# CNC coordinate measuring machine

**Who it is for**
- Small machine shops, test labs and technical schools that order measuring equipment from our catalogue.
- They check machined and cast parts by hand today. They need a machine that touches a part automatically and reports its dimensions.
- Volume: 200 machines a year.

**Measuring**
- Travel: 705 mm across, 1005 mm deep, 605 mm vertical.
- Each axis: 300 mm/s, and at least 1 m/s² of acceleration.
- Length error at most 3 µm plus 4 µm per metre, verified to ISO 10360-2 at 18 to 22 °C. Readings to 0.1 µm.
- Accepts a motorised indexing probe head with a 14 mm shank, and 2 kg of probe equipment in all.

**Workpieces**
- Up to 1000 kg, 800 mm wide and 550 mm high, with the machine free to travel over them.
- M8 fixing points in the work surface, each good for a 3 kN pull.

**Site**
- At most 1600 mm wide, 2250 mm deep and 3100 mm high.
- At most 2200 kg without workpiece, for ordinary workshop floors.
- 230 V single phase, 700 W.
- Clean compressed air at 0.4 MPa, at most 100 L/min of free air.

**Operation and safety**
- The operator can also drive it by hand from the front.
- A stop button halts every axis within 60 mm from full speed.
- Loss of power or air stops all motion, and the probe must not drop.
- Fingers cannot reach the drives (ISO 13857).

**Open**
- Layout, materials, processes and suppliers are the designer's choice.

# The design

## What the brief fixes

Three demands pull against each other: micrometre accuracy, a 1000 kg part, and 1 m/s² in a machine under 2200 kg. The heavy part should therefore stand still, and whatever moves should be light and nearly free of friction.

I budget the moving masses at 90 kg for the bridge, 30 kg for the carriage with its tower and 9 kg for the ram. With 2 kg of probe equipment, Y moves 131 kg, X 41 kg and Z 11 kg. At 1 m/s² they need 131, 41 and 11 N. The ram also weighs 11 × 9.81 = 108 N.

## What moves, and on what

| Choice | Taken | Alternative | Why it loses |
|---|---|---|---|
| Long axis | Bridge moves over a fixed table | Table moves | The part alone takes 1000 N at 1 m/s²; the bridge takes 131 N |
| Cross axis | Beam held at both ends | Beam held at one end | 402 N at 858 mm reach bends this beam by about 70 µm; on a 1080 mm span, about 9 µm |
| Beam | Hollow aluminium, about 24 kg | Solid granite, same outline, 88 kg | Y would move 195 kg, and 181 N of drive gives only 0.93 m/s² |
| Guides | Air pads | Ball rails | Seals and balls drag and stick; an 80 mm pad on a 15 µm film drags under 2 mN at 300 mm/s |
| Drive | Toothed belt | 20 mm screw, 10 mm lead | It needs 1800 rpm, but at 1.7 m between simple end bearings it whirls near 840 rpm |
| Ram weight | Air cylinder | Motor alone | Holding takes 108 of the motor's 136 N |

## A table that stays flat

The granite is 1265 × 1720 × 240 mm and weighs 1587 kg. Its length follows from the bridge: 540 mm of foot, 1065 mm of travel with overrun, and end plates, buffers and stops come to 1719 mm. As a simple beam on 1060 mm, it sags about 3 µm under 1000 kg at mid-span. At half the thickness it would sag eight times as much.

Three supports carry it, at the two right-hand corners and the middle of the left edge, so an uneven floor cannot twist it. Two more, at the left-hand corners under the guideway, stand 1 mm clear and only stop it from tipping. Fifteen blind M8 inserts are glued into the top.

## Holding a light bridge down

A rib on the left of the table guides the bridge. Its flanks are undercut by 12°. Four pads of 80 mm press on them with 400 N each, which also pulls the bridge down by 4 × 400 × sin 12° = 333 N. Two more 80 mm pads run on top of the rib, and one of 72 mm under the right leg.

The belt pulls at the far left, while the centre of mass may lie 0.7 m away. At the 200 N drive limit that loads the flank pads, 440 mm apart, by 200 × 0.7 / 0.44 = 318 N. The 400 N preload covers it.

The carriage has seven pads and the ram nine, so there are 23. On each slide rigid pads set the path and pads on disc springs press against them. Every pad sits on a ball, so it aligns itself with its track.

## Pulling without steering

Each axis has its own drive unit, all of one design: a 48 V motor, belt stages of 16:60 and 15:40 teeth (10:1 together), and a 25-tooth pulley of 19.9 mm pitch radius. At 300 mm/s the motor turns at 1440 rpm. Force is torque × 10 × 0.9 / 0.0199 m.

| Axis | Motor | Force available | Needed by the slide at 1 m/s² | Brake at the belt |
|---|---|---|---|---|
| Y | 0.4 N m | 181 N | 131 N | 151 N |
| X | 0.3 N m | 136 N | 41 N | 101 N |
| Z | 0.3 N m | 136 N | 11 N, balanced | 377 N |

By estimate, the bridge begins to lift off its pads at 230 N, so Y's amplifier is limited to 200 N. A spring-steel flexure joins each long belt to its slide: stiff along the travel, soft across it. Eccentric idler axles tighten the long belts. An eccentric cartridge and a slotted motor mount tighten the two short ones.

The balance cylinder lies inside the hollow ram. Its piston area is 471 mm², so 108 N takes 0.23 MPa. The piston seals by a narrow gap and hangs from a floating joint, so it has no sliding seal and does not steer the ram. If the air fails, Z's 377 N brake holds the 108 N.

## Reading position as temperature drifts

Each axis has a glass scale read to 0.1 µm. Glass and spar lie on elastic adhesive with one datum screw at mid-length, so they grow freely from a known point. Two sensors on each spar and two on the workpiece supply the temperature correction.

## Pieces and processes at 200 a year

| Pieces | Material | Process | What it asks of the shape |
|---|---|---|---|
| Foot, column, carriage | A356 | Sand casting, milling | Draft of 1.1 to 2°; machined faces only where parts meet |
| Beam, ram | 6061-T6 | Extrusion, grinding, hard anodising, lapping | Constant section, tracks outside |
| Leg, ram guide, tower posts | 6063-T6 | Extrusion, milling | Constant section |
| Air pads | 6061-T6 | Turning, hard anodising, lapping | Round, with one flat running face |
| Studs, plungers | 42CrMo4 | Turning | Ball and neck in one piece |
| Stand | S235 | Sawn tube, welded | Square cuts |
| Hood, guards, long covers | DC01, 5052 | Laser and bend | Straight bends, open corners |
| Column shells, tower front, guideway ends | ABS | Vacuum forming | 3° draft, no bosses |
| Wings, end caps, joystick box | ABS | Injection moulding | Bosses and ribs, which forming cannot give |
| Leg shoe | PA12 | Nylon powder printing | No tool for one small cover |

Bought: lapped granite, motors, belts, bearings, scales, read heads, honed balance tube, probe head, power supplies and amplifiers.

## Cables and air on three moving slides

Cables run through one chain per axis. The thickest is 8 mm in the Y and X chains, which bend at 77 mm, and 5 mm in the Z chain, which bends at 46 mm: at least nine diameters. Air reaches manifolds on the foot, the carriage and the ram guide, then each pad through its own 4 mm tube.

Both stop buttons and the air pressure switch lie in series with the motor contactor and the three brakes. Any of them cuts the drives and drops the brakes.

## Assembly and service

1. Weld the stand, then set the granite on three supports.
2. Slide the foot with its column onto the rib from the rear.
3. Slide the carriage onto the beam, then bolt the beam to column and leg.
4. Add ram guide, ram and balance; square the axes by the pad studs and lock them.
5. Fit drives, belts, chains and covers, then map the remaining errors by laser.

The controller draws out to the rear. A window in the leg, behind its shoe, gives access to the pad stud.

## Check against the brief

| Target | Verdict |
|---|---|
| Travel 705 × 1005 × 605 mm | Met as slide travel. With the fitted stylus pointing down, the table ends Z after 537 mm |
| 300 mm/s, 1 m/s² | Met by calculation; Y is lowest, 181 / 141 = 1.3 m/s², counting its rotor's inertia as about 10 kg |
| Length error | To be tested, also with a 1000 kg part at the front left; see below |
| 0.1 µm reading | Met |
| Probe head and 2 kg | Met; 14 mm socket, balance at 0.23 MPa |
| 1000 kg part | Met by the support loads at least 130 mm in from the table's front and rear edges; the rubber pads' squeeze isn't worked out yet, see below |
| Part 800 wide, 550 high | Met: 909 mm between guideway cover and leg shoe; 645 mm under the head with the stylus turned level |
| M8 points, 3 kN | About 1.3 MPa in the glue; to be tested |
| 1600 × 2250 × 3100 mm | Met: 1436 × 2020 × 2730 mm |
| 2200 kg | Met: 1950 kg |
| 230 V, 700 W | To be tested; motors total 300 W, the 24 V supply gives 108 W |
| Air 0.4 MPa, 100 L/min | To be tested; about 53 L/min for 23 orifices of 0.25 mm, plus leakage past the balance piston and gland |
| Hand driving | Met: joystick box at the front |
| Stop within 60 mm | To be tested; Y brakes in 0.3² × 141 / (2 × 151) = 42 mm with its rotor, plus the brake's drop time |
| Power or air loss | Met by the stop circuit and Z's brake; air response to be tested |
| Finger safety | To be tested; the 20 mm slit under the X drive is over 150 mm from the nearest pulley |

A 1000 kg part centred over a clear support would rock the table onto it, so both clear supports stand under the guideway, where no part can. The granite puts 799 kg on the left support and 394 kg on each right-hand corner. A part at the front left relieves the right rear corner most. By estimate the bridge at the front takes 60 kg off it, and a solid steel block of 1000 kg, 550 mm high and against the guideway cover, takes 280 kg if it stands 130 mm behind the front edge, where the measuring range begins. That leaves 394 − 60 − 280 = 54 kg. Flush with the edge, the block would take 410 kg and rock the table. The manual therefore keeps parts over 500 kg at least 130 mm in from the front and rear edges.

The rib's sag over its one support must still be checked, with the bridge at either end and a 1000 kg part at the front left. For the same cases, the squeeze and creep of the supports' 10 mm rubber pads must be worked out, since they use up the 1 mm under the clear corners.

The left support carries 7.8 kN of granite, at most 9.8 kN of the part and 1.3 kN of the bridge. That is 19 kN, and the stand adds its own weight. A levelling foot rated for 1500 kg, or 14.7 kN, would be overloaded, so all five feet are rated for 2500 kg, or 24.5 kN.

One miss that stays open, and one trade-off I accept:
- Past Y's limit switch 29 mm remain. Braking 131 kg and the rotor's 10 kg with a steady 200 N takes 0.3² × 141 / (2 × 200) = 32 mm, so without the help of friction the bridge runs onto the rubber buffer. An emergency stop there ends on it too. Before release, either the overrun and the table must grow, or the buffer's force, added to the drive's 200 N or the brake's 151 N, must be shown to stay under the 230 N that lifts the bridge.
- The balance tube's bore tolerance can widen the piston's gap from 0.03 to 0.051 mm and raise its leakage about fivefold, to some 22 L/min with the piston centred and 55 L/min with it against the wall. With the pads' 53 L/min that could pass 100 L/min, so each piston is turned to its own tube's measured bore less 0.03 mm, and the two are replaced as a pair.

design.py (build123d, millimetres) builds the pieces and their assembly, and ends with product, the parts list, where each made piece names the folder of its shop programs. Its other words: bodies: what moves as one, the first standing still; joins: how the copies of a body hold; joints: a tree, each at 0 in the pose drawn; stops: copies that meet at the end of a range; couples: gears, screws, belts and cables; cables: drawn only; order: each copy with the way it comes from, and how far; show: about six seconds of the product at work; slings: cloth or cord fast to two bodies; carries: the load of its use; yearly: how many are made in a year; spec: the ratings, loads, sizes and flows of such a product; drives: what moves each axis; tools: tool points with their payload. Part 1 of 5:

FILE: design.py
"""Moving-bridge CNC coordinate measuring machine, 705 x 1005 x 605."""

import math
from collections import defaultdict, namedtuple
from contextlib import contextmanager
from functools import cache

from build123d import *


X, Y, Z = Vector(1, 0, 0), Vector(0, 1, 0), Vector(0, 0, 1)

# ---------------------------------------------------------------- axes
X_TRAVEL, Y_TRAVEL, Z_TRAVEL = 705, 1005, 605
X_MIN, Y_BACK, Z_UP = -8, 132, 22
# From each end of the measuring range to its buffer. The limit switch opens 1 past the range; braking from 300 mm/s then takes 15 on X, 27 on Y and 4 on Z
OVERTRAVEL = {"X": 18, "Y": 30, "Z": 6}
X_RANGE, Y_RANGE, Z_RANGE = ((low - OVERTRAVEL[axis], low + travel + OVERTRAVEL[axis])
                             for axis, low, travel in (("X", X_MIN, X_TRAVEL), ("Y", Y_BACK - Y_TRAVEL, Y_TRAVEL), ("Z", Z_UP - Z_TRAVEL, Z_TRAVEL)))
CARRIAGE_X, FOOT_Y, RAM_Y, RAM_Z = -340, 1230, 1005, 1476

# ---------------------------------------------------------------- granite and stand
TABLE_Z, TABLE_T, TABLE_L, TABLE_LEFT, TABLE_RIGHT = 700, 240, 1720, -700, 565
RIB_X, RIB_W, RIB_H, DOVETAIL = -610, 120, 90, 12  # guide rib; its flanks are undercut, so that their pads hold the bridge down
INSERT_D, INSERT_L, INSERT_PITCH, INSERT_ROW, INSERT_FIRST = 16, 55, 350, 250, 180
INSERT_THREAD, INSERT_CORE = 20, (6.8, 24)  # blind, so that no stud jacks the insert off the stone
INSERT_GROOVES, INSERT_GROOVE_D, INSERT_GROOVE_W = (6, 15, 24), 14, 3  # they key it into the glue
BALL_STANDS = [(-92, 738), (136, 720)]  # each is screwed onto an insert of its own
INSERTS = [(INSERT_PITCH * k, INSERT_FIRST + INSERT_ROW * row) for row in range(5) for k in ((-0.5, 0.5) if row % 2 else (-1, 0, 1))] + BALL_STANDS
STAND_X, STAND_Y, STAND_MIDDLE_RAIL = (-560, 400), (330, 860, 1390), 1100  # stand
STAND_LEG, STAND_LEG_WALL, STAND_LEG_L = 100, 5, 305
RAIL_W, RAIL_H, RAIL_WALL, RAIL_Z = 60, 100, 4, 150
RAIL_LENGTHS = {"Stand long rail": STAND_Y[2] - STAND_Y[0] - STAND_LEG, "Stand short rail": STAND_Y[1] - STAND_Y[0] - STAND_LEG,
                "Stand end rail": STAND_X[1] - STAND_X[0] - STAND_LEG, "Stand middle rail": STAND_X[1] - STAND_X[0] - RAIL_W}
STAND_PLATE, STAND_PLATE_T, STAND_LIFT = 120, 15, 60
CUP_D, CUP_H, CUP_RECESS_D, CUP_RECESS, DAMPER_D, DAMPER_T, TIP_GAP = 100, 18, 36, 5, 98, 10, 1

# ---------------------------------------------------------------- guideway housing
HOUSING_X, HOUSING_TOP, COVER_T = (-850, -430), 895, 1.5
HOUSING_MID, HOUSING_W, HOUSING_H = sum(HOUSING_X) / 2, HOUSING_X[1] - HOUSING_X[0], HOUSING_TOP - TABLE_Z + TABLE_T
INNER_LIP, INNER_FOOT, OUTER_LIP, COVER_EDGE, CABLE_SLOT = 27, 44, 86, 14, 11
INNER_SCREWS, INNER_SLOT = [(9 - INNER_FOOT, 60 + 400 * k) for k in range(5)], 9  # slots take up the scatter of the granite's bushes
END_DEPTH, END_FLAT, END_DROP, END_CORNER, END_SEAM = 108, 42, 40, 12, 0.5
FORMED_WALL, FORMED_DRAFT, MOULD_TAPER = 3, 3, 1  # formed and moulded covers taper toward their faces
END_STANDOFFS, STOP_BUTTON_X = [(-40, 40), (40, 40), (0, 265)], 110
BRACKET_T, BRACKET_W, BRACKET_Z, BRACKET_LEG, BRACKET_Y = 4, 60, 620, 70, (150, 960, 1570)
TRAY_X, TRAY_W, TRAY_L, TRAY_H = -807, 70, 1560, 25
BELLOWS_X, BELLOWS_W, BELLOWS_Z, BELLOWS_T, PLEAT, Y_PLEATS = -610.5, 301, 850, 0.6, 19, 32
PLATE_T, BELLOWS_RAIL, BELLOWS_RAIL_X = 3, (8, 20), 147  # two rails carry the bellows

# ---------------------------------------------------------------- air bearings
AIR_GAP, PAD_T, PAD_ROOM, TRACK_LEAD_IN = 0.015, 16, 20, 1
PAD_GROOVES = {80: 0.1, 72: 0.1, 60: 0.06, 50: 0.06, 36: 0.05}  # diameter: depth of its V grooves; they hold under 6 % of the film's volume, so the pads don't hammer
PAD_PORT_Z, PAD_WAY_D, PAD_WAY_PAST, PAD_RING, ORIFICE_D, ORIFICE_L, ORIFICE_BORE = 6.5, 3.5, 1.6, 0.3, 3, 2, 0.25
PAD_SEAT_D, PAD_SEAT_ANGLE, PAD_COLLAR_D, PAD_TOP, SPOT_FACE = 8.2, 118, 16, 17.5, (9, 1)  # the barbs seal on spot faces
STUD_D, STUD_END, BALL_R, BALL_Z, NECK_R, SOCKET_AF, SOCKET_DEPTH, STUD_FLATS = 16, 52, 4, 14, 3.2, 6, 6, (12, 8)
PLUNGER_D, PLUNGER_Z, STACK_L, PIN_D = 10.2, (23.5, 30.5), 8, 5
Ring = namedtuple("Ring", "outside groove z")
RINGS, RING_WIRE, RING_GROOVE_W = {"Pad ring": Ring(8.9, 9.8, 15.85), "Plunger ring": Ring(11, 11, 22.1)}, 0.8, 1  # they keep the pad on its ball, and the plunger in its bore
STACKS = {"Single spring stack": 12, "Double spring stack": 7}  # discs in turn, 9 long when free: 160 N; nested pairs in turn, 8.75 long: 400 N
MANIFOLD_W, MANIFOLD_L, MANIFOLD_PITCH, MANIFOLD_PORTS, MANIFOLD_SCREWS = 16, 98, 10, 9, 44
Barb = namedtuple("Barb", "flats head tip tail bore thread")
BARBS = {"Barb": Barb(7, 3, 9, 2.8, 1.8, 4), "Main barb": Barb(8, 4, 18, 4, 2.5, 4.5)}

# ---------------------------------------------------------------- bridge
FOOT_L, FOOT_X, FOOT_TOP, FOOT_DROP, FOOT_PAD_Y, FOOT_PAD_Z = 540, (-140, 115), 44, 76, 220, -42
LEG_IN, LEG_KNEE, LEG_SEAT, LEG_SKIN = 77, -25, 44, 47  # the foot's legs; nut's seat and outer face are measured from the rib's flank
FOOT_DRAFT, COLUMN_DRAFT, CARRIAGE_DRAFT, NUT_SEAT_D = 1.5, 2, 1.5, 34
BEAM_X, BEAM_Y, BEAM_Z, BEAM_D, BEAM_H, BEAM_WALL, BEAM_WEB, TRACK_EDGE = (-648, 558), 1130, 1540, 190, 130, 10, 8, 1.5
COLUMN_H = BEAM_Z - TABLE_Z - RIB_H - FOOT_TOP
COLUMN_BASE, COLUMN_HEAD, COLUMN_PARTING, COLUMN_WALL = (-132, 109, -175, 175), (-10, 109, -85, 155), 50, 8  # x0, x1, y0, y1
COLUMN_FLANGE_Y, COLUMN_FLANGE_T, COLUMN_GRIP, COLUMN_THROAT, COLUMN_WINDOW = 204, 20, 15, (20, 80, 94, 142), (100, 44, 44)  # window: y, z, diameter
COLUMN_DOWELS, DOWEL_SLOT = [(-50, -188), (50, 188)], (6.03, 9, 9)  # the second stands in a slot that points at the first: wide, long, deep
COLUMN_LEAN = math.atan2(COLUMN_HEAD[0] - COLUMN_BASE[0], COLUMN_H)
SHELL_Z, SHELL_BASE_Y, SHELL_HEAD_Y, SHELL_PARTING, SHELL_DRAFT, SHELL_CORNER, SHELL_STANDOFF = (87.5, 705), (-268, 270), (-100, 172), 110, 3, 16, 20
PLINTH_X, PLINTH_L, PLINTH_Z, PLINTH_H = (-165, 136), 560, 86.5, 22
LEG_X, LEG_Y, LEG_W, LEG_D, LEG_WALL, LEG_PORTS, LEG_FOOT_T = 520, 1207, 76, 114, 4, (26, 44), 15
LEG_L = BEAM_Z - TABLE_Z - PAD_ROOM - LEG_FOOT_T
SHOE_WALL, SHOE_Z = 2.5, (5, 60)
LEG_WINDOW, SHOE_TONGUE = (60, 65, 8), 4  # in the leg's outer wall, for spanner and key on its stud; a tongue of the shoe covers it
CAP_T, CAP_UPPER, CAP_WALL, CAP_NOSE, HOOD_FRONT, HOOD_REAR, HOOD_TOP, HOOD_LIP, PANEL_L = 28, 20, 3, 10, 4, 290, 280, 28, 98
BEAM_PORTS = [(y, z) for y in (11, BEAM_D - 11) for z in (11, BEAM_H - 11)]
HOOD_SCREWS_Y, HOOD_SCREW_Z, HOOD_LAP, CAP_PROUD, PANEL_FOOT = (50, 230), 60, 14, 3.3, 18
X_BELLOWS_Y, X_BELLOWS_H, X_PLEATS = 8, 144, 24  # they reach up behind the hood's lip, so that no finger gets over them
SHELF_X, SHELF_Y, SHELF_Z, SHELF_H, SHELF_TAB, SHELF_SCREWS_Z, SHEET_T = (-520, 550), (36.5, 96.5), 7, 22, 50, (34, 48), 2  # chain shelf behind the beam
GUARD_SLIT, GUARD_H, GUARD_SCREWS = 20, 20, 5  # the carriage runs in a slit between shelf and guard, 150 from the nearest pulley (ISO 13857)

# ---------------------------------------------------------------- carriage and tower
CARRIAGE_HALF, CARRIAGE_WALL, ARM_END, ARM_W = 90, 14, 146, 60
X_TOP_PAD_X, X_TOP_PAD_Y, X_FRONT_PAD_X, X_FRONT_PAD_Z, X_BOTTOM_PAD_X, X_BOTTOM_PAD_Y = 108, -31, 115, 20, 40, 57
TUNNEL_Y, TUNNEL_Z = BEAM_D / 2 + PAD_ROOM, BEAM_H / 2 + PAD_ROOM
RAM_W, RAM_WALL, RAM_L, RAM_PORT, NOSE_H, NOSE_ROOM, SHANK_D = 76, 6, 1044, 29, 46, 14, 14
GUIDE_Z, GUIDE_L, GUIDE_WALL, GUIDE_EAR, Z_PAD_Z, Z_SIDE_PAD_Y, Z_TWIN_X = 1500, 310, 10, 88, (35, 275), -4, 19
GUIDE_IN = RAM_W / 2 + PAD_ROOM
GUIDE_OUT, GUIDE_BACK = GUIDE_IN + GUIDE_WALL, BEAM_Y - PAD_ROOM - CARRIAGE_WALL - RAM_Y
DECK_T = 12  # all laser-cut aluminium decks
TOWER_HALF, TOWER_APEX, TOWER_SHOULDER, TOWER_SEAM, TOWER_REAR, TOWER_Z, TOWER_CORNER = 100, -100, -70, 30, 123, (-22, 1230), 14
CHIN_RISE, CHIN_RUN, TOWER_EDGE, TOWER_NOTCH = 32, 40, 7, (85, 212, 296)
POST_Y, POST_Z, POST_VOID, POST_SCREWS, TOWER_SCREWS_Z = (14, 50), (-20, 1115), (14, 10), (86, (20, 44)), (20, 370, 730, 1080)
WING_X, WING_Z, WING_TAPER, WING_BACK, WING_DEPTH, WING_WALL = (101, 181), (-25, 179), (4, 13), -97, 76, 2.5
WING_CUT_BACK = 5  # the rear edge passes the end cap's nose while the buffer gives
WING_SCREWS = [(-TUNNEL_Y - CARRIAGE_WALL / 2, X_FRONT_PAD_Z + s * 20) for s in (-1, 1)]
HEAD_H, HEAD_BALL_R, HEAD_BALL_Z, HEAD_SLOT, HEAD_MOUNT = 53, 29.5, 77.5, 28, 33
ADAPTER_L, PROBE_L, STYLUS_L, RUBY_D = 32, 43, 27, 4
TUBE_D, TUBE_BORE, TUBE_L, GLAND_D, GLAND_H, GLAND_SPIGOT = 30, 25, 680, 50, 14, 15  # air balance
BALANCE_ROD_D, BALANCE_THREADS, PISTON_Z, PISTON_H, PISTON_LAND, SEAL_GAP = 5, (26, 15), 405, 16, 8, 0.03
ROD_JOINT_D, ROD_JOINT_L, ROD_JOINT_STUD, ROD_IN_JOINT, ROD_UNDER_PISTON = 16, 22, 20, 7, 7  # the rod hangs in a floating joint, so it can't steer the ram

# ---------------------------------------------------------------- drives
Tooth = namedtuple("Tooth", "pitch width land back depth tip root")
HTD3, HTD5, T5 = Tooth(3, 9, 0.38, 0.8, 1.15, 0.5, 1.0), Tooth(5, 9, 0.57, 1.15, 2.05, 0.8, 1.6), Tooth(5, 16, 0.5, 0.5, 1.2, 0.9, 1.3)
Pulley = namedtuple("Pulley", "form teeth bore hub flange phase")
PULLEYS = {"Motor pulley": Pulley(HTD3, 16, 6, 16, 19, 0.5), "Layshaft wheel": Pulley(HTD3, 60, 10, 33, 0, 0), "Layshaft pinion": Pulley(HTD5, 15, 10, 23, 28, 0),
           "Output wheel": Pulley(HTD5, 40, 10, 33, 0, 0), "Drive pulley": Pulley(T5, 25, 10, 30, 44, 0)}  # the large wheels have no flanges: their belts slide on
STAGES = {"First stage belt": ("Layshaft wheel", "Motor pulley", 75), "Second stage belt": ("Output wheel", "Layshaft pinion", 54)}
PULLEY_FLANGE, PULLEY_HUB_L, BELT_PLAY, FLAT = 1.2, 7.5, 1.3, 0.5
DRIVE_T, DRIVE_HALF, DRIVE_END, DRIVE_BOLTS, MOTOR_POCKET_D, MOTOR_POCKET, MOTOR_HOLE_D, LEAD_IN = 24, 35.5, 32, (-24, 38), 58, 18, 25, 0.5
MOTOR_SLIDE, CARTRIDGE_D, CARTRIDGE_FLANGE, CARTRIDGE_THROW = 1.5, 32, (42, 4), 1  # these tighten the first and the second stage
NOTCHES, NOTCH_W, NOTCH_DEPTH = 8, 5, 3  # for a hook spanner DIN 1810, 40 to 42
CARTRIDGE_R = CARTRIDGE_D / 2 - 0.02
MOTOR_D, MOTOR_PCD, MOTOR_SHAFT_L, MOTOR_L, BRAKE_L, GENERATOR_L = 54, 38, 28, {"Y": 90, "X": 72, "Z": 72}, 25, 18
# Watts, N m, grams, the brake's N m, and the N at the belt to which the amplifier is limited. The bridge would lift off its pads from 230 N on; Y's drive and brake stay under that
Motor = namedtuple("Motor", "watts torque grams brake limit")
MOTORS = {"Y": Motor(120, 0.4, 950, 0.3, 200), "X": Motor(90, 0.3, 750, 0.2, 150), "Z": Motor(90, 0.3, 750, 0.75, None)}
SHAFT_BEARING, IDLER_BEARING, SHAFT_Z, COLLAR_D, COLLAR_L = (10, 22, 6), (20, 32, 7), (-27, 53), 13, 1.5
KEY_W, KEY_L, KEY_SUNK, KEY_ROOM, KEY_Z = 3, 16, 1.8, 1.4, (-17, 43)  # DIN 6885 A, with its depths in shaft and hub
GRIP = 0.02  # interference of bearing seats, dowel holes and orifice seats
SLEEVE, SLEEVE_WELL, SLEEVE_BOSS = (6, 9, 8), 9.6, 13.5  # barrel, flange and length of the steel sleeves in moulded covers
SHAFT_CLIP = (9.6, 13.2, 1)  # DIN 471: groove, outside, thickness
IDLER_TOP, IDLER_BLOCK_END, IDLER_WEB, ECCENTRIC, AXLE_L, X_IDLER_SHIFT = 14, 46, 5, 4, 27, 12
FLEXURE_T, FLEXURE_L, FLEXURE_NECK, CLAMP_W, CLAMP_L, CLAMP_SCREWS, JAW_T, BACK_T, LUG_L, LUG_H = 2, 65, 12, 38, 30, (9, 13.5), 8, 6, 20, 10
X_BELT_Y, X_OUTPUT_X, X_IDLER_X, Y_BELT_X, Z_BELT_Y, Z_BELT_X = 1251, -494, 493.5, -745, 70, -50  # each long belt has a whole number of teeth
Y_ARM_X, Y_ARM_Y, Y_ARM_T, Z_ARM = (-228, -109), (-75, 60), 10, (20, 40, 30)
Z_LUG_Z = 20  # on the arm, to the nearest tooth; the clamp stays off the idler while the lower buffer gives
STOP_T, STOP_H, STOP_FOOT, STOP_FOOT_T, STOP_AXIS, STOP_SCREWS_X = 10, 40, 24, 8, 28, (17.5, 28.5)
STOP_W = {"Stop block": 40, "Bridge stop block": 64}
STOP_SCREWS = {"Stop block": [(x, 0) for x in STOP_SCREWS_X], "Bridge stop block": [(STOP_SCREWS_X[0], s * 24) for s in (-1, 1)]}  # on the granite side by side, away from the rib's end
BUFFERS, BUFFER_L, BUFFER_STUD, SWITCH_Z = {"Bridge buffer": 25, "Buffer": 20}, 20, 18, (-28, 4)
SPAR_W, SPAR_T, GLASS_W, GLASS_T, SPAR_END, READER_L, READER_H, READER_SCREWS, READER_GAP = 14, 4, 10, 2, 12, 40, 11, 14, 1
READER_SEAT_W, READER_SEAT_L, READER_SEAT_H = 18, 44, 1  # raised, and milled on the castings; a laminated shim on it is peeled until the head has its gap
Y_SCALE_X, Y_READER_Y, X_SCALE_Y, X_READER_X, Z_SCALE_Y, Z_READER_Z = 50, 238, 72, 62, 30, 225
SCALE_L = {axis: high - low + READER_L for axis, (low, high) in zip("XYZ", (X_RANGE, Y_RANGE, Z_RANGE))}
# Wide, high, over both runs, lower run, upper run. They bend at 9 diameters or more of their thickest cable
CHAINS = {"Y": (60, 25, 178.5, 95, 485), "X": (50, 25, 178.5, 49, 386), "Z": (25, 15, 107, 47, 325)}
CHAIN_END_T, CHAIN_END_L, CHAIN_SCREWS = 4, 24, {"Y": 10, "X": 10, "Z": 6}
Y_CHAIN_Y, X_CHAIN_Y, CHAIN_BRACKET_X, CHAIN_BRACKET_FOOT, Z_CHAIN_Y = 900, 68, 60, 34, -60

# ---------------------------------------------------------------- controller, joystick box, what stands on the table
CASE_AT, CASE_W, CASE_D, CASE_H, CASE_RETURN, LID_T = (-25, 1250), 450, 340, 130, 20, 1.2
CASE_EAR, CASE_EAR_Y = 30, 136  # two ears hold it on the stand's rear rail; it is drawn out to the rear for service
UNITS = {"Servo supply": (124, 225, 41), "Logic supply": (97, 129, 30), "Servo amplifier": (35, 110, 80), "Contactor": (45, 60, 60), "Head controller": (60, 120, 70),
         "Shunt regulator": (60, 40, 35)}
UNIT_SCREWS = {"Servo supply": (4, 6, 25, 75), "Logic supply": (3, 4, 38.5, 52.5), "Servo amplifier": (4, 8, 6, 41), "Contactor": (4, 8, 10, 16),
               "Head controller": (4, 8, 20, 40), "Shunt regulator": (4, 8, 22, 0)}  # size, length, x, y
FAN, FAN_T, FAN_FLANGE, FAN_PITCH, FAN_X, PANEL_Z = 80, 25, 4, 71.5, 85, 70
INLET_X, INLET_CUT, INLET_SCREWS, INLET_BEHIND, GLAND_X, HOST_X, EARTH_X = -160, (27.5, 47.5), 20, 32, (-2, 50, 102, 154), 200, -208
Gland = namedtuple("Gland", "flats high thread cable nut_flats nut_high")
GLANDS = {32: Gland(36, 35, 9, 21, 41, 7), 12: Gland(15, 21, 8, 6, 18, 5)}
CLINCH = {3: (4.2, 6.3, 1.5), 4: (5.4, 7.9, 2)}  # self-clinching nuts: shank, body, height
BOARD_T, CONTROL_BOARD, KEYPAD_BOARD, JUNCTION_BOARD, BOARD_HOLE_IN, BOARD_CORNER, CONTROL_POSTS_Y = 1.6, (200, 120), (124, 66), (90, 44), 5, 2, 42
CONTROL_PLUGS = {"supply": (-78, -52), "head controller": (-58, -52), "Y amplifier": (-38, -52), "X amplifier": (-8, -52), "Z amplifier": (22, -52), "fan": (42, -52), "brake": (56, -52),
                 "contactor": (70, -52), "trunk": (-71, 51), "box": (-42, 52), "stop": (-27, 52), "air": (-16, 52), "generator": (0, 52), "Y head": (23, 52), "X head": (50, 52), "Z head": (77, 52),
                 "limit 1": (88, 32), "limit 2": (88, 20), "temperature": (88, 8), "part 1": (88, -4), "part 2": (88, -16), "host": (88, -34)}
JUNCTION_PLUGS = {"in": (-17.5, 14), "out": (17.5, 14), "generator": (-4, -16), "limit 1": (13, -16), "limit 2": (25, -16), "temperature": (-37, -3), "brake": (35, -3)}
KEYPAD_PLUGS = {"left stick": (-44, 27), "knob": (-31, 27), "display": (-17, 27), "stop": (-4, 27), "right stick": (9, 27), "cable": (40, 27)}
BOX_AT, BOX_HALF, BOX_D, BOX_CORNERS, BOX_SEAM, BOX_DECK, BOX_HUMP, HUMP_HALF, BOX_WALL = (52, -57, 592), (139, 151), 130, (10, 35), 14, (34, 44), (36, 60), 72, 3
BOX_SCREWS = [(s * x, y) for s in (-1, 1) for x, y in ((124, -116), (128, -68))]
STICK_X, STICK_Y, BOX_STOP, BOX_KNOB, DISPLAY = 101, -40, (44, -22), (-54, -22), (-6, -22, 44, 14)
FOIL, FOIL_Y, FOIL_T, KEY, KEY_CORNER, KEY_RISE = (132, 116), -66, 0.3, (17, 13), 3, 0.4  # the keys are embossed in the foil
KEYPAD_Y, KEY_WINDOW, SWITCH_H = -84, (19, 15), 7.3  # each key spans a window in the lid, just over the tip of its tactile switch
KEY_DROP = SWITCH_H + 0.15 - KEY_RISE
KEYS = [(-44 + 22 * i, 18 - 18 * j) for j in range(3) for i in range(5)]
HOLDER_W, HOLDER_D, HOLDER_T, HOLDER_LIP, HOLDER_BACK = 284, 190, 3, 22, 60
MAGNETS, MAGNET_D, MAGNET_H = [(-60, -85), (60, -85)], 20, 6  # they hold the box down on its steel tray, and two pegs stand in its screws' wells
BOX_CABLE, GROMMET_D, GROMMET_T = (73, 38, 26), 20, 3  # where the cable turns down behind the box
POT_SHAFT, POT_TAB, KNOB_BORE = 20, 7.8, 13
BALL_BASE, BALL_COLUMN, BALL_NECK, BALL_TOPS, BALL_STUD = (100, 18), (52, 120), (22, 138), (180, 198), 25
PART_SENSORS, STYLUS_CASE = [(-82, 645), (56, 655)], (105, 1573)

# ---------------------------------------------------------------- sizes that follow from those above
PITCH = {2: 0.4, 3: 0.5, 4: 0.7, 5: 0.8, 6: 1, 8: 1.25, 20: 2.5}
CLEARANCE, PILOT = {2.2: 2.6, 2.9: 3.4, 3: 3.4, 4: 4.5, 5: 5.5, 6: 6.6, 8: 9}, {2.2: 1.7, 2.9: 2.3}
NUTS = {3: (5.5, 2.4), 4: (7, 3.2), 5: (8, 4.7), 6: (10, 5.2), 20: (30, 18)}  # ISO 4032


def pitch_radius(name):
    return PULLEYS[name].teeth * PULLEYS[name].form.pitch / (2 * math.pi)


def centres(stage):
    """Distance between the shafts of an endless belt."""
    large, small, teeth = STAGES[stage]
    r1, r2, c = pitch_radius(large), pitch_radius(small), 60
    for _ in range(20):
        a = math.asin((r1 - r2) / c)
        c = (teeth * PULLEYS[large].form.pitch - math.pi * (r1 + r2) - 2 * a * (r1 - r2)) / (2 * math.cos(a))
    return round(c, 2)


def belt_middle(form):
    return PULLEY_FLANGE + (form.width + BELT_PLAY) / 2


LAYSHAFT_X = centres("Second stage belt")
MOTOR_X = LAYSHAFT_X + centres("First stage belt")
DRIVE_R = pitch_radius("Drive pulley")
BELT_Z = COLLAR_L + belt_middle(T5)  # the long belt's middle, over the drive housing's face
BELT_REACH = DRIVE_R + T5.back + FLEXURE_T + LUG_H  # from the pulleys' axis to the face that carries the lug
IDLER_R = DRIVE_R - T5.land - T5.depth
RIB_TOP, UNDERCUT = TABLE_Z + RIB_H, math.tan(math.radians(DOVETAIL))
MOTOR_SCREWS = [(MOTOR_X + i * MOTOR_PCD / 2, j * MOTOR_PCD / 2) for i, j in ((0, -1), (1, 0), (0, 1))]  # clear of the belt
Y_BELT_Z = RIB_TOP + PAD_ROOM - Y_ARM_T - BELT_REACH
X_BELT_Z = BEAM_Z + BEAM_H + PAD_ROOM + CARRIAGE_WALL + BELT_REACH
RISER_H = X_BELT_Z - DRIVE_HALF - BEAM_Z - BEAM_H
Z_ARM_X = Z_BELT_X + BELT_REACH
SHIM_T = PAD_ROOM - READER_SEAT_H - READER_H - READER_GAP - GLASS_T - SPAR_T
BALANCE_ROD_L = POST_Z[1] - ROD_JOINT_L + ROD_IN_JOINT - PISTON_Z + ROD_UNDER_PISTON
GUARD_L = SHELF_X[1] - SHELF_X[0] - 2 * SHELF_TAB - 2
RAM_CAP_Z = RAM_Z + RAM_L + DECK_T / 2 - GUIDE_Z  # its middle, over the guide's lower end
X_CHAIN_X = CARRIAGE_X + CHAIN_BRACKET_X + CHAINS["X"][4] - CHAINS["X"][3] - CHAIN_END_L / 2
Z_CHAIN_X, Z_CHAIN_Z = RAM_W / 2 - CHAINS["Z"][2], RAM_CAP_Z + CHAINS["Z"][3] - CHAINS["Z"][4] + CHAIN_END_L / 2
END_SLOPE = math.atan2(END_DROP, END_DEPTH - END_FLAT)
DRAFT, MOULD_DRAFT = math.tan(math.radians(FORMED_DRAFT)), math.tan(math.radians(MOULD_TAPER))


# ================================================================ layout: where each copy stands, what fastens it, and in which order
Copy = namedtuple("Copy", "name piece place body")
Bore = namedtuple("Bore", "at along d depth pitch thread through seat reamed sink", defaults=(0, 0, False, None, False, 0))
PLACES, BODIES, HOLES, SCREWS, COPIES = defaultdict(list), defaultdict(list), defaultdict(list), {}, {}
JOINS, JOINTS, COUPLES, STOPS, SLINGS, DRIVES, LONG_BELTS, STEPS = [], [], [], [], [], [], {}, [[]]


def at(point, up=Z, across=None):
    up = Vector(up).normalized()
    across = Vector(across) if across else (X if abs(up.X) < 0.9 else Y)
    return Location(Plane(Vector(point), x_dir=across - up * across.dot(up), z_dir=up))


def spot(frame, *point):
    return (frame * Pos(*point)).position


def way(frame, direction):
    return spot(frame, *direction) - frame.position


def listed(vector):
    return [round(v, 4) + 0.0 for v in vector]


def new(piece, place, body):
    PLACES[piece].append(place)
    copy = Copy(f"{piece}-{len(PLACES[piece])}", piece, place, body)
    BODIES[body].append(copy.name)
    COPIES[copy.name] = copy
    return copy


def step(names, *moves, **words):
    """One step of assembly; the moves lead from the place outward."""
    entry = {"put": list(names), **words}
    if len(moves) == 1:
        entry |= {"from": listed(moves[0].normalized()), "travel": round(moves[0].length)}
    elif moves:
        entry["path"] = [listed(move) for move in moves]
    STEPS[-1].append(entry)


def put(piece, place, body, *moves, **words):
    copy = new(piece, place, body)
    step([copy.name], *moves, **words)
    return copy


def put_all(piece, places, body, *moves):
    copies = [new(piece, place, body) for place in places]
    step([copy.name for copy in copies], *moves)
    return copies


@contextmanager
def group(name, *moves):
    """A sub-assembly that is built aside."""
    STEPS.append([])
    yield
    steps = STEPS.pop()
    STEPS[-1].append({"group": name, "steps": steps})
    step(["@" + name], *moves)


def join(a, b, how):
    JOINS.append([a.name, b.name, how])


def bore(copy, point, along, d, depth, **words):
    """Gives the copy's piece a hole at that place of the machine; copies of one piece share their holes."""
    back = copy.place.inverse()
    hole = Bore(tuple(listed(spot(back, *point))), tuple(listed(way(back, along))), d, round(depth, 2), **words)
    middle = Vector(hole.at) + Vector(hole.along) * hole.depth / 2
    if all((Vector(h.at) + Vector(h.along) * h.depth / 2 - middle).length > 0.3 for h in HOLES[copy.piece]):
        HOLES[copy.piece].append(hole)


def tap(copy, point, along, d, length, wall=None, pitch=None, seat=None):
    """A tapped hole for a thread that goes so far in: blind, or through a wall."""
    pitch = pitch or PITCH[d]
    thread = wall or math.ceil(length + 2 * pitch)
    bore(copy, point, along, d, wall or thread + math.ceil(2.5 * pitch), pitch=pitch, thread=thread, through=bool(wall), seat=seat)


def screws(kind, d, length, frame, points, out, through, into=None, wall=None, seat=None):
    """Screws with their heads on the points: clearance holes in the (copy, thickness) that they clamp, and a thread in the last. Those of the drives get thread locker."""
    piece, out = f"{kind} screw {'' if kind == 'Tapping' else 'M'}{d}x{length}", way(frame, out)
    SCREWS[piece] = kind, d, length
    for point in points:
        head, grip = spot(frame, *point), 0
        for copy, thickness in through:
            if copy:
                bore(copy, head - out * grip, -out, CLEARANCE[d], thickness, through=True, seat=None if grip else seat, sink=round(2.24 * d, 2) * (kind == "Countersunk" and not grip))
            grip += thickness
        if kind == "Tapping":
            bore(into, head - out * grip, -out, PILOT[d], wall or length - grip + 1.5, through=bool(wall))
        elif into and into.piece not in TAPPED_AS_SOLD:
            tap(into, head - out * grip, -out, d, length - grip, wall)
    return put_all(piece, [at(spot(frame, *point), out) for point in points], (into or through[0][0]).body, out * (length + 5))


def bolts(kind, d, length, frame, points, out, through, *moves):
    """Screws with a nut behind what they clamp."""
    screws(kind, d, length, frame, points, out, through)
    back, grip = -way(frame, out), sum(thickness for _, thickness in through)
    put_all(f"Nut M{d}", [at(spot(frame, *point) + back * grip, back) for point in points], through[0][0].body, back * (length - grip + 2), *moves)


def clinch_nuts(d, frame, points, out, sheet, thickness):
    """Pressed into the far face of a sheet; the points lie on its near face."""
    out = way(frame, out)
    nuts = put_all(f"Clinch nut M{d}", [at(spot(frame, *point) - out * thickness, -out) for point in points], sheet.body, -out * 8)
    for nut in nuts:
        bore(sheet, nut.place.position, out, CLINCH[d][0], thickness, through=True)
        join(nut, sheet, "press")
    return nuts


def dowels(frame, points, out, lower):
    """ISO 2338 pins, pressed half way into the lower piece."""
    out = way(frame, out)
    pins = put_all("Dowel", [at(spot(frame, *point) - out * 8, out) for point in points], lower.body, out * 15)
    for pin in pins:
        bore(lower, spot(pin.place, 0, 0, 8), -out, 6 - GRIP, 9, reamed=True)
        join(pin, lower, "press")
    return pins


def locate(copy, pins, wall=None):
    for pin in pins:
        bore(copy, spot(pin.place, 0, 0, 8), way(pin.place, Z), 6.03, wall or 9, reamed=True, through=bool(wall))


def sleeved(frame, points, out, cover, into, deep):
    """Screws through flanged steel sleeves, which take their pull off the plastic; the points lie on the piece that they go into."""
    high = SLEEVE[2] + 1
    for sleeve in put_all("Sleeve", [at(spot(frame, *point), way(frame, out)) for point in points], cover.body, way(frame, out) * (deep + 15)):
        bore(cover, spot(sleeve.place, 0, 0, SLEEVE[2]), -way(frame, out), SLEEVE[0] + 0.3, SLEEVE[2], through=True)
    screws("Cap", 4, 16, frame, [Vector(point) + out * high for point in points], out, [(None, high)], into)


def standoffs(piece, frame, points, out, into, wall=None):
    """Screwed in; in a wall that is thinner than their thread is wide, held by nuts."""
    d, _, stud = STANDOFFS[piece]
    out, thin = way(frame, out), wall is not None and wall < d
    posts = put_all(piece, [at(spot(frame, *point), out) for point in points], into.body, out * (stud + 5))
    for post in posts:
        if thin:
            bore(into, post.place.position, -out, CLEARANCE[d], wall, through=True)
        else:
            tap(into, post.place.position, -out, d, stud, wall)
    if thin:
        put_all(f"Nut M{d}", [post.place * at((0, 0, -wall), -Z) for post in posts], into.body, -out * (stud + 2))
    return posts


def screws_on(posts, kind, length, cover, thickness):
    d, height, _ = STANDOFFS[posts[0].piece]
    for post in posts:
        screws(kind, d, length, post.place, [(0, 0, height + thickness)], Z, [(cover, thickness)], post)


def hinge(name, on, frame, limits=None):
    JOINTS.append({"name": name, "type": "hinge", "on": on, "moves": name, "at": listed(frame.position), "axis": listed(way(frame, Z))} | ({"range": limits} if limits else {}))


STANDOFFS = {"End cover standoff": (6, END_DEPTH - FORMED_WALL, 10), "Plinth standoff": (5, PLINTH_Z - COVER_T, 8), "Shell standoff": (4, SHELL_STANDOFF, 8), "Board standoff": (3, 10, 6)}
TAPPED_AS_SOLD = {*STANDOFFS, *(f"Clinch nut M{d}" for d in CLINCH)}
TABLE = Pos(0, 0, TABLE_Z)
FOOT = Pos(RIB_X, FOOT_Y, RIB_TOP)
COLUMN = FOOT * Pos(0, 0, FOOT_TOP)
BEAM = Pos(0, BEAM_Y, BEAM_Z)
LEG = Pos(LEG_X, LEG_Y, TABLE_Z)
CARRIAGE = Pos(CARRIAGE_X, BEAM_Y + BEAM_D / 2, BEAM_Z + BEAM_H / 2)
TOWER = Pos(CARRIAGE_X, RAM_Y, GUIDE_Z)
RAM = Pos(CARRIAGE_X, RAM_Y, RAM_Z)
HEAD = RAM * Pos(0, 0, -NOSE_H - HEAD_BALL_Z)
CASE = Pos(*CASE_AT, RAIL_Z + RAIL_H / 2)
BOX = Pos(*BOX_AT)
DECK = Pos(0, 0, BOX_DECK[1]) * Rot(math.degrees(math.atan2(BOX_DECK[1] - BOX_DECK[0], BOX_D)), 0, 0)
HUMP = Pos(0, 0, BOX_HUMP[1]) * Rot(math.degrees(math.atan2(BOX_HUMP[1] - BOX_HUMP[0], BOX_D)), 0, 0)
STOP_SEAT = Pos(STOP_BUTTON_X, -(END_DEPTH + END_FLAT) / 2, HOUSING_H - END_FLAT * DRAFT - END_DROP / 2) * Rot(math.degrees(END_SLOPE), 0, 0)
BODIES["frame"] = []


def flank(side, y=0):
    """Where a pad runs on the rib's flank, in the foot's frame: z points out of the flank and x up it."""
    return at((side * (RIB_W / 2 + FOOT_PAD_Z * UNDERCUT), y, FOOT_PAD_Z), (side, 0, -UNDERCUT), Z)


def air_bearing(d, track, holder, wall, port, *moves, stack=None, seat=None, stud="Pad stud"):
    """A pad, snapped onto its stud or onto a plunger with a stack of disc springs; the sprung ones stay screwed back until their track is in.
    The track's z points out of the face that it runs on, and port is the way that its barb points."""
    frame, out, body = at(spot(track, 0, 0, AIR_GAP), way(track, Z), port), way(track, Z), holder.body
    tap(holder, spot(track, 0, 0, PAD_ROOM + wall), -out, STUD_D, wall, wall, pitch=1, seat=seat)
    if stack:
        with group(f"preload unit {len(PLACES['Preload screw']) + 1}", out * 40):
            sleeve = put("Preload screw", frame, body)
            put(f"{stack} spring stack", frame * Pos(0, 0, PLUNGER_Z[1]), body, -out * 25)
            put("Plunger", frame, body, -out * 25)
            join(put("Plunger ring", frame * Pos(0, 0, RINGS["Plunger ring"].z), body, -out * 15), sleeve, "snap")
    else:
        put(stud, frame, body, out * 40)
    put("Stud nut", track * Pos(0, 0, PAD_ROOM + wall), body, out * 25)
    with group(f"pad {len(PLACES['Orifice']) + 1}", -out * 9, *moves):
        pad = put(f"Air pad {d}", frame, body)
        join(put("Orifice", frame * Pos(0, 0, PAD_GROOVES[d]), body, -out * 6), pad, "press")
        join(put("Pad ring", frame * Pos(0, 0, RINGS["Pad ring"].z), body, out * 6), pad, "snap")
        barb = put("Barb", frame * at((d / 2 - SPOT_FACE[1], 0, PAD_PORT_Z), X, Z), body, port * 10)
    tap(pad, barb.place.position, -port, 5, 4, seat=SPOT_FACE)
    return barb


def manifold(frame, holder, wall, length, outlets, feed, *moves):
    """Lies against the inside of a wall (z = 0), with the barbs of its outlets along +y and that of its feed at +x."""
    with group(f"manifold {len(PLACES['Manifold']) + 1}", *moves):
        block = put("Manifold", frame, holder.body)
        ports = [frame * at((MANIFOLD_PITCH * (k - MANIFOLD_PORTS // 2), MANIFOLD_W / 2, -MANIFOLD_W / 2), Y, Z) for k in range(MANIFOLD_PORTS)]
        barbs = [new(piece, port, holder.body) for piece, port in zip(outlets, ports)]
        step([barb.name for barb in barbs], way(frame, Y) * 10)
        ends = [frame * at((s * MANIFOLD_L / 2, 0, -MANIFOLD_W / 2), X * s, Z) for s in (1, -1)]
        inlet = put(feed, ends[0], holder.body, way(frame, X) * 10)
        for port in (*ports[len(outlets):], ends[1]):
            put("Port plug", port, holder.body, way(port, Z) * 10)
    for port in ports:
        bore(block, port.position, -way(port, Z), 5, 9, pitch=PITCH[5], thread=6)
    for end in ends:
        bore(block, end.position, -way(end, Z), 5, MANIFOLD_L / 2 + 0.2, pitch=PITCH[5], thread=6)
    screws("Cap", 3, length, frame, [(s * MANIFOLD_SCREWS, -5, wall) for s in (-1, 1)], Z, [(holder, wall)], block)
    return inlet, barbs


def scale(axis, frame, host):
    """Spar and glass are each bedded on elastic adhesive over their whole length. One screw under the glass's middle is the datum, from which both grow freely.
    A temperature sensor sits on each end of the spar."""
    out, body, end = way(frame, Z), host.body, SCALE_L[axis] / 2
    spar = put(f"{axis} scale spar", frame, body, out * 10)
    join(spar, host, "glue")
    screws("Countersunk", 3, 10, frame, [(0, 0, SPAR_T)], Z, [(spar, SPAR_T)], host)
    join(put(f"{axis} glass scale", frame * Pos(0, 0, SPAR_T), body, out * 10), spar, "glue")
    sensors = put_all("Temperature sensor", [frame * Pos(s * (end + SPAR_END / 2), 0, SPAR_T) for s in (-1, 1)], body, out * 10)
    for sensor in sensors:
        join(sensor, spar, "glue")
    return sensors


def read_head(frame, holder, wall, length, *moves, seat=None):
    """The frame lies on the inside of the holder's wall, from which the head's seat stands out."""
    with group(f"read head {len(PLACES['Read head']) + 1}", *moves):
        head = put("Read head", frame * Pos(0, 0, -READER_SEAT_H - SHIM_T), holder.body)
        shim = put("Head shim", head.place, holder.body, way(frame, Z) * 5)
    screws("Cap", 3, length, frame, [(s * READER_SCREWS, 0, wall) for s in (-1, 1)], Z, [(holder, wall + READER_SEAT_H), (shim, SHIM_T)], head, seat=seat)
    return head


def end_stop(joint, value, frame, host, striker, wall=None):
    """Buffer and limit switch; the frame's origin is under the buffer's face, and its x points away from the slide."""
    frame, body = frame * Pos(BUFFER_L, 0, 0), host.body
    ahead, piece = -way(frame, X), "Bridge stop block" if joint == "Y" else "Stop block"
    with group(f"{joint} stop at {value}", way(frame, Z) * 45):
        block = put(piece, frame, body)
        buffer = put("Bridge buffer" if joint == "Y" else "Buffer", frame * at((0, -9, STOP_AXIS), -X), body, ahead * 25)
        put("Nut M6", frame * at((STOP_T, -9, STOP_AXIS), X, Z), body, -ahead * 12)
        switch = put("Limit switch", frame * at((0, 12, STOP_AXIS), -X, Z), body, ahead * 35)
        put("Switch nut", switch.place, body, ahead * 10)
    screws("Cap", 5, 16, frame, [(*point, STOP_FOOT_T) for point in STOP_SCREWS[piece]], Z, [(block, STOP_FOOT_T)], host, wall)
    bore(block, buffer.place.position, -ahead, CLEARANCE[6], STOP_T, through=True)
    tap(block, switch.place.position, -ahead, 8, STOP_T, STOP_T, pitch=1)
    STOPS.append({"joint": joint, "at": value, "between": [striker.name, buffer.name]})
    return switch


def bearing(kind, place, fixed, turning, outer_turns, move):
    outer, inner = new(f"{kind} bearing outer ring", place, turning if outer_turns else fixed), new(f"{kind} bearing inner ring", place, fixed if outer_turns else turning)
    step([outer.name, inner.name], move)
    return outer, inner


def pulley(piece, place, body):
    """Slid on with its teeth first; its set screw bears on the key, or on the flat of a motor's shaft."""
    form, _, d, hub, *_ = PULLEYS[piece]
    wheel, out = put(piece, place, body, way(place, Z) * 35), way(place, X)
    height = 2 * belt_middle(form) + PULLEY_HUB_L / 2
    put("Set screw M4x5", at(spot(place, d / 2 + (KEY_W - KEY_SUNK if d == SHAFT_BEARING[0] else -FLAT) + 5, 0, height), out), body, out * 20)
    tap(wheel, spot(place, hub / 2, 0, height), -out, 4, 5, (hub - d) / 2 + 0.5)
    return wheel


def drive_unit(axis, frame, body, host, riser, length, *moves, wall=None):
    """Motor, two belt stages (10 : 1) and the drive pulley in one housing, which stands on its +y edge.
    The layshaft's eccentric cartridge tightens the second stage; then the motor, in its slots, the first."""
    up, output, layshaft, rotor = way(frame, Z), f"{axis} output", f"{axis} layshaft", f"{axis} rotor"
    with group(f"{axis} drive unit", *moves):
        housing = put("Drive housing", frame, body)
        cartridge = put("Layshaft cartridge", frame * Pos(LAYSHAFT_X, CARTRIDGE_THROW, 0), body, -up * 30)
        lock = put("Set screw M6x20", cartridge.place * at((0, -CARTRIDGE_R - 20, DRIVE_T / 2), -Y), body, -way(frame, Y) * 25)
        tap(housing, spot(frame, LAYSHAFT_X, -DRIVE_HALF, DRIVE_T / 2), -way(lock.place, Z), 6, 20, DRIVE_HALF - CARTRIDGE_D / 2 + 2)
        for x, turning, seat in ((0, output, housing), (LAYSHAFT_X, layshaft, cartridge)):
            rings = [bearing("Shaft", frame * Pos(x, 0, DRIVE_T - SHAFT_BEARING[2]), body, turning, False, up * 15)]
            shaft = put("Drive shaft", frame * Pos(x, 0, 0), turning, up * 60)  # a sleeve backs the inner ring; the second bearing follows, pressed on both of its rings
            rings.append(bearing("Shaft", frame * Pos(x, 0, 0), body, turning, False, -up * 40))
            join(put("Shaft circlip", frame * Pos(x, 0, -1), turning, -up * 30), shaft, "snap")
            put_all("Key", [frame * at((x + SHAFT_BEARING[0] / 2 - KEY_SUNK, 0, z), X, Z) for z in KEY_Z], turning, way(frame, X) * 8)
            for outer, inner in rings:
                join(outer, seat, "press")
                join(inner, shaft, "press")
            hinge(turning, body, frame * Pos(x, 0, 0))
        front = lambda x: frame * Pos(x, 0, DRIVE_T + COLLAR_L)
        back = lambda x: frame * at((x, 0, -CARTRIDGE_FLANGE[1] - COLLAR_L), -Z, X)
        wheels = {piece: pulley(piece, place, turning) for piece, place, turning in (
            ("Output wheel", back(0), output), ("Layshaft pinion", back(LAYSHAFT_X), layshaft), ("Drive pulley", front(0), output), ("Layshaft wheel", front(LAYSHAFT_X), layshaft))}
        face = frame * Pos(MOTOR_X, 0, MOTOR_POCKET)
        parts = [new(f"{axis} motor stator", face, body), new(f"{axis} motor rotor", face, rotor), new(f"{axis} pulse generator", face * Pos(0, 0, -MOTOR_L[axis] - BRAKE_L), body),
                 new(f"{axis} brake", face * Pos(0, 0, -MOTOR_L[axis]), body)]
        step([part.name for part in parts], -up * 50)
        hinge(rotor, body, face)
        wheels["Motor pulley"] = pulley("Motor pulley", front(MOTOR_X), rotor)
        for stage, (large, small, _) in STAGES.items():
            belt = put(stage, wheels[large].place * Pos(0, 0, belt_middle(PULLEYS[large].form)), body, in_place="wound")
            COUPLES.append({"follows": wheels[small].body, "drive": wheels[large].body, "ratio": round(PULLEYS[large].teeth / PULLEYS[small].teeth, 4),
                            "between": [wheels[small].name, wheels[large].name], "belt": belt.name})
        put_all("Washer M3", [frame * Pos(*point, DRIVE_T) for point in MOTOR_SCREWS], body, up * 10)
        screws("Button", 3, 10, frame, [(*point, DRIVE_T + 0.5) for point in MOTOR_SCREWS], Z, [(None, DRIVE_T + 0.5 - MOTOR_POCKET)], parts[0])
    screws("Cap", 6, length, frame, [(x, -DRIVE_HALF, DRIVE_T / 2) for x in DRIVE_BOLTS], -Y, [(housing, 2 * DRIVE_HALF), *riser], host, wall)
    return wheels["Drive pulley"], parts


def idler(axis, frame, body, host, riser, length, *moves, wall=None):
    """A smooth wheel on an eccentric axle: turned by its flats, it tightens the long belt, and its screw locks it. As drawn, the throw lies across the belt."""
    up, turning = way(frame, Z), f"{axis} idler"
    face = frame * (Pos(-X_IDLER_SHIFT, 0, DRIVE_T) * Rot(0, 0, -90) if axis == "X" else Pos(0, 0, DRIVE_T))
    half = IDLER_WEB / 2 + IDLER_BEARING[2]
    with group(f"{axis} idler unit", *moves):
        block = put("Idler block", frame, body)
        with group(f"{axis} idler wheel", up * 15):
            wheel = put("Idler wheel", face * Pos(0, 0, BELT_Z), turning)
            rings = [bearing("Idler", face * Pos(0, 0, BELT_Z - half), body, turning, True, -up * 12)]
            axle = put("Idler axle", face, body, -up * 35)  # a sleeve backs the inner ring; the second bearing follows, pressed on both of its rings
            rings.append(bearing("Idler", face * Pos(0, 0, BELT_Z + IDLER_WEB / 2), body, turning, True, up * 20))
            join(put("Idler circlip", face * Pos(0, 0, BELT_Z + half), body, up * 15), axle, "snap")
        for outer, inner in rings:
            join(outer, wheel, "press")
            join(inner, axle, "press")
        screws("Cap", 6, 40, face, [(ECCENTRIC, 0, AXLE_L)], Z, [(axle, AXLE_L)], block, DRIVE_T)
    screws("Cap", 6, length, frame, [(x, IDLER_TOP, DRIVE_T / 2) for x in DRIVE_BOLTS], Y, [(block, DRIVE_HALF + IDLER_TOP), *riser], host, wall)
    hinge(turning, body, face)
    return wheel


def long_belt(axis, direction, drive, wheel, body, side, near, toward, host, motor, wall=None):
    """The belt from the drive pulley to the idler; its run on that side is clamped, near that point, to a flexure on the slide."""
    middle = spot(drive.place, 0, 0, belt_middle(T5))
    span = wheel.place.position - middle
    along = span.normalized()
    frame = at(middle, along.cross(side), along)
    groove = way(drive.place, X)
    phase = (math.pi / 2 - math.atan2(groove.dot(side), groove.dot(along))) * DRIVE_R % T5.pitch
    LONG_BELTS[axis] = round(span.length, 3), round(phase, 3)
    reach = phase + T5.pitch * round(((near - middle).dot(along) - phase) / T5.pitch)
    clamp = at(middle + along * reach + side * (DRIVE_R + T5.back), -side, toward)
    with group(f"{axis} flexure", -side * 15):
        back = put("Clamp back", clamp * Pos(0, 0, -FLEXURE_T - BACK_T), host.body)
        flexure = put("Flexure", clamp * Pos(0, 0, -FLEXURE_T), host.body, -side * 10)
        lug = put("Flexure lug", clamp * Pos(FLEXURE_L, 0, -FLEXURE_T - LUG_H), host.body, side * 10)
    screws("Cap", 4, 20, clamp, [(FLEXURE_L, s * CLAMP_SCREWS[1], 0) for s in (-1, 1)], Z, [(flexure, FLEXURE_T), (lug, LUG_H)], host, wall)
    belt = put(f"{axis} belt", frame, body, in_place="wound")
    jaw = put("Clamp jaw", clamp, host.body, -side * 4, way(frame, Z) * 45 * (1 if way(frame, Z).dot(way(drive.place, Z)) > 0 else -1))
    screws("Cap", 4, 16, clamp, [(i * CLAMP_SCREWS[0], j * CLAMP_SCREWS[1], JAW_T) for i in (-1, 1) for j in (-1, 1)], Z, [(jaw, JAW_T), (flexure, FLEXURE_T)], back, BACK_T)
    turn = way(drive.place, Z)
    COUPLES.append({"follows": drive.body, "drive": axis, "ratio": round(math.copysign(math.degrees(1 / DRIVE_R), turn.cross(side).dot(direction)), 4),
                    "between": [jaw.name, drive.name], "belt": belt.name})
    COUPLES.append({"follows": wheel.body, "drive": drive.body, "between": [wheel.name, drive.name], "belt": belt.name})
    force = round(MOTORS[axis].torque * 10 * 0.9 / DRIVE_R * 1000)  # 10 : 1 at 90 %
    DRIVES.append({"joint": axis, "by": [motor[0].name, motor[1].name], "rated": force, "peak": MOTORS[axis].limit or 2 * force, "speed": 300, "brake": True})


def sling(piece, place, fixed, moving, *moves):
    """A bellows between two slides' pieces."""
    copy = put(piece, place, fixed.body, *moves or (Z * 130,))
    join(copy, fixed, "glue")
    join(copy, moving, "glue")
    SLINGS.append([copy.name, fixed.body, moving.body])
    return copy


def board_holes(size):
    middle = [(0, j * CONTROL_POSTS_Y) for j in (-1, 1) if size == CONTROL_BOARD]
    return [(i * (size[0] / 2 - BOARD_HOLE_IN), j * (size[1] / 2 - BOARD_HOLE_IN)) for i in (-1, 1) for j in (-1, 1)] + middle


def board(piece, size, frame, host, wall=None):
    posts = standoffs("Board standoff", frame, [(*point, 0) for point in board_holes(size)], Z, host, wall)
    card = put(piece, frame * Pos(0, 0, STANDOFFS["Board standoff"][1]), host.body, way(frame, Z) * 10)
    screws("Button", 3, 6, card.place, [(*point, BOARD_T) for point in board_holes(size)], Z, [(card, BOARD_T)], posts[0])
    return card


def end_cap(piece, x, out):
    cap = put(piece, BEAM * at((x, 0, 0), X, Y), "bridge", out * 130)
    sleeved(BEAM, [(x, *port) for port in BEAM_PORTS], out, cap, beam, CAP_T - SLEEVE[2])
    return cap


def stop_button(frame, panel):
    out = way(frame, Z)
    parts = [new(f"Stop button {part}", frame, panel.body) for part in ("body", "head")]
    step([part.name for part in parts], out * 45)
    put("Stop button nut", frame * Pos(0, 0, -FORMED_WALL - 4), panel.body, -out * 12)
    bore(panel, frame.position, -out, 16.2, FORMED_WALL, through=True)
    return put("Stop button contacts", frame, panel.body, -out * 12)


def rear_wall(x, z=PANEL_Z):
    return CASE * at((x, CASE_D / 2, z), Y)


def cable_gland(d, frame, panel, wall):
    out = way(frame, Z)
    put(f"Cable gland M{d}", frame, panel.body, out * 15)
    put(f"Gland nut M{d}", frame * at((0, 0, -wall), -Z, X), panel.body, -out * 12)
    bore(panel, frame.position, -out, d + 0.2, wall, through=True)


def grommet(frame, panel):
    ring = put("Grommet", frame, panel.body, way(frame, Z) * 15)
    bore(panel, frame.position, -way(frame, Z), GROMMET_D, GROMMET_T, through=True)
    join(ring, panel, "snap")

def earth_stud(frame, sheet, thickness):
    """The frame lies on the sheet's inner face, and its x is the way that the wire leaves."""
    inward, z, stack = way(frame, Z), 0, {}
    screws("Button", 4, 12, frame, [(0, 0, -thickness)], -Z, [(sheet, thickness)])
    for piece, high in (("Earth lock washer", 0.5), ("Nut M4", NUTS[4][1]), ("Earth lug", 0.75), ("Nut M4", 0)):
        stack[piece], z = put(piece, frame * Pos(0, 0, z), sheet.body, inward * 14), z + high
    return stack["Earth lug"]


# ---- stand
FEET = [(STAND_X[1], STAND_Y[0]), (STAND_X[1], STAND_Y[2]), *((STAND_X[0], y) for y in STAND_Y)]
STAND_TOP = STAND_LIFT + 2 * STAND_PLATE_T + STAND_LEG_L
with group("stand", Z * 100):
    legs, rails = {}, {}
    legs[FEET[0]] = put("Stand leg", Pos(*FEET[0], STAND_LIFT + STAND_PLATE_T), "frame")
    for piece, a, b in (("Stand long rail", 0, 1), ("Stand end rail", 0, 2), ("Stand short rail", 2, 3), ("Stand short rail", 3, 4), ("Stand end rail", 1, 4)):
        start, end = Vector(*FEET[a], RAIL_Z), Vector(*FEET[b], RAIL_Z)
        along = (end - start).normalized()
        rails[a, b] = put(piece, at((start + end) / 2, Z, along), "frame", Z * 300)
        if FEET[b] not in legs:
            legs[FEET[b]] = put("Stand leg", Pos(*FEET[b], STAND_LIFT + STAND_PLATE_T), "frame", along * 50)
        bore(rails[a, b], spot(rails[a, b].place, 0, 0, -RAIL_H / 2), Z, 5, RAIL_WALL, through=True)  # vent
        join(rails[a, b], legs[FEET[a]], "weld")
        join(rails[a, b], legs[FEET[b]], "weld")
    middle_rail = put("Stand middle rail", Pos(sum(STAND_X) / 2, STAND_MIDDLE_RAIL, RAIL_Z), "frame", Z * 150)
    bore(middle_rail, spot(middle_rail.place, 0, 0, -RAIL_H / 2), Z, 5, RAIL_WALL, through=True)
    join(middle_rail, rails[0, 1], "weld")
    join(middle_rail, rails[3, 4], "weld")
    for z, side in ((STAND_LIFT, -1), (STAND_TOP - STAND_PLATE_T, 1)):
        for plate, point in zip(put_all("Stand plate", [Pos(*point, z) for point in FEET], "frame", Z * 20 * side), FEET):
            join(plate, legs[point], "weld")
            tap(plate, spot(plate.place, 0, 0, STAND_PLATE_T), -Z, 20, STAND_PLATE_T, STAND_PLATE_T)
    for point in FEET:
        with group(f"foot {FEET.index(point) + 1}", -Z * 70):
            put("Levelling foot", Pos(*point, 0), "frame")
            put("Nut M20", Pos(*point, STAND_LIFT - 18), "frame", Z * 90)

# Three supports carry the granite; the two at the left corners, under the guideway, are set clear and only stop it from tipping.
dampers = []
for k, point in enumerate(FEET):
    top = TABLE_Z - TABLE_T - (TIP_GAP if k in (2, 4) else 0)
    with group(f"support {k + 1}", Z * 60):
        jack = put("Jack bolt", Pos(*point, top - DAMPER_T - CUP_H + CUP_RECESS - 12.5), "frame")
        put("Nut M20", Pos(*point, STAND_TOP), "frame", -Z * 60)
    cup = put("Support cup", Pos(*point, top - DAMPER_T - CUP_H), "frame", Z * 15)
    dampers.append(put("Damping pad", Pos(*point, top - DAMPER_T), "frame", Z * 10))
    join(cup, jack, "rests")
    join(dampers[-1], cup, "glue")

# ---- granite, with its inserts and the Y scale
table = put("Granite table", TABLE, "frame", Z * 100)
for k in (0, 1, 3):
    join(table, dampers[k], "rests")
for insert in put_all("Table insert", [TABLE * Pos(x, y, -0.3 - INSERT_L) for x, y in INSERTS], "frame", Z * 35):
    join(insert, table, "glue")
y_sensors = scale("Y", FOOT * at((Y_SCALE_X, Y_READER_Y + sum(Y_RANGE) / 2, 0), Z, Y), table)

# ---- controller and air unit
LID_SCREWS = [(i * 180, j * (CASE_D / 2 - 13)) for i in (-1, 1) for j in (-1, 1)]
with group("controller", Z * 6, Y * 700):
    case = put("Controller tray", CASE, "frame")
    lid_nuts = clinch_nuts(4, CASE, [(*point, CASE_H) for point in LID_SCREWS], Z, case, SHEET_T)
    inlet = put("Mains inlet", rear_wall(INLET_X), "frame", Y * 40)
    bolts("Countersunk", 3, 8, inlet.place, [(s * INLET_SCREWS, 0, 3) for s in (-1, 1)], Z, [(inlet, 3), (case, SHEET_T)])
    earth_lugs = [earth_stud(rear_wall(EARTH_X, z) * at((0, 0, -SHEET_T), -Z, X), case, SHEET_T) for z in (25, 108)]
    for x in GLAND_X:
        cable_gland(32, rear_wall(x), case, SHEET_T)
    host_socket = put("Host socket", rear_wall(HOST_X), "frame", Y * 30)
    put("Host socket nut", host_socket.place * Pos(0, 0, -SHEET_T - 4), "frame", -Y * 25)
    bore(case, host_socket.place.position, -Y, 22.3, SHEET_T, through=True)
    fan = put("Fan", CASE * at((FAN_X, SHEET_T - CASE_D / 2, PANEL_Z - 8), Y), "frame", Y * 25, Z * 120)
    for s in (-1, 1):
        bolts("Button", 4, 10, fan.place, [(s * FAN_PITCH / 2, j * FAN_PITCH / 2, -SHEET_T) for j in (-1, 1)], -Z, [(case, SHEET_T), (None, FAN_FLANGE)], X * 15 * s)
    units = defaultdict(list)
    for piece, x, y in (("Servo supply", -155, -12), ("Logic supply", -36, -62), ("Contactor", 190, -60), ("Head controller", -52, 66), *(("Servo amplifier", 40 + 45 * k, -72) for k in range(3)),
                        ("Shunt regulator", 187, -114)):
        unit = put(piece, CASE * Pos(x, y, SHEET_T), "frame", Z * 140)
        d, length, dx, dy = UNIT_SCREWS[piece]
        screws("Button", d, length, unit.place, [(i * dx, j * dy, -SHEET_T) for i in (-1, 1) for j in (-1, 1) if i == j or "supply" in piece], -Z, [(case, SHEET_T)], unit)
        units[piece].append(unit)
    control = board("Control board", CONTROL_BOARD, CASE * Pos(115, 50, SHEET_T), case, SHEET_T)
    with group("controller lid", Z * 140):
        lid = put("Controller lid", CASE * Pos(0, 0, CASE_H), "frame")
        lid_lug = earth_stud(lid.place * at((INLET_X + 10, 40, 0), -Z, Y), lid, LID_T)
    screws("Button", 4, 6, lid.place, [(*point, LID_T) for point in LID_SCREWS], Z, [(lid, LID_T)], lid_nuts[0])
screws("Button", 4, 8, CASE, [(s * (CASE_W / 2 + CASE_EAR - 10), CASE_EAR_Y, SHEET_T) for s in (-1, 1)], Z, [(case, SHEET_T)], rails[1, 4], RAIL_WALL)
with group("air unit", Y * 40):
    air_unit = put("Air unit", at((-400, STAND_Y[2] + RAIL_W / 2, RAIL_Z + 25), Y, X), "frame")
    pressure_switch = put("Pressure switch", air_unit.place * at((25, -20, 30), -Y), "frame", Z * 20)
    tap(air_unit, pressure_switch.place.position, -Z, 8, 6)
screws("Cap", 4, 8, air_unit.place, [(s * 62, 0, 3) for s in (-1, 1)], Z, [(air_unit, 3)], rails[1, 4], RAIL_WALL)
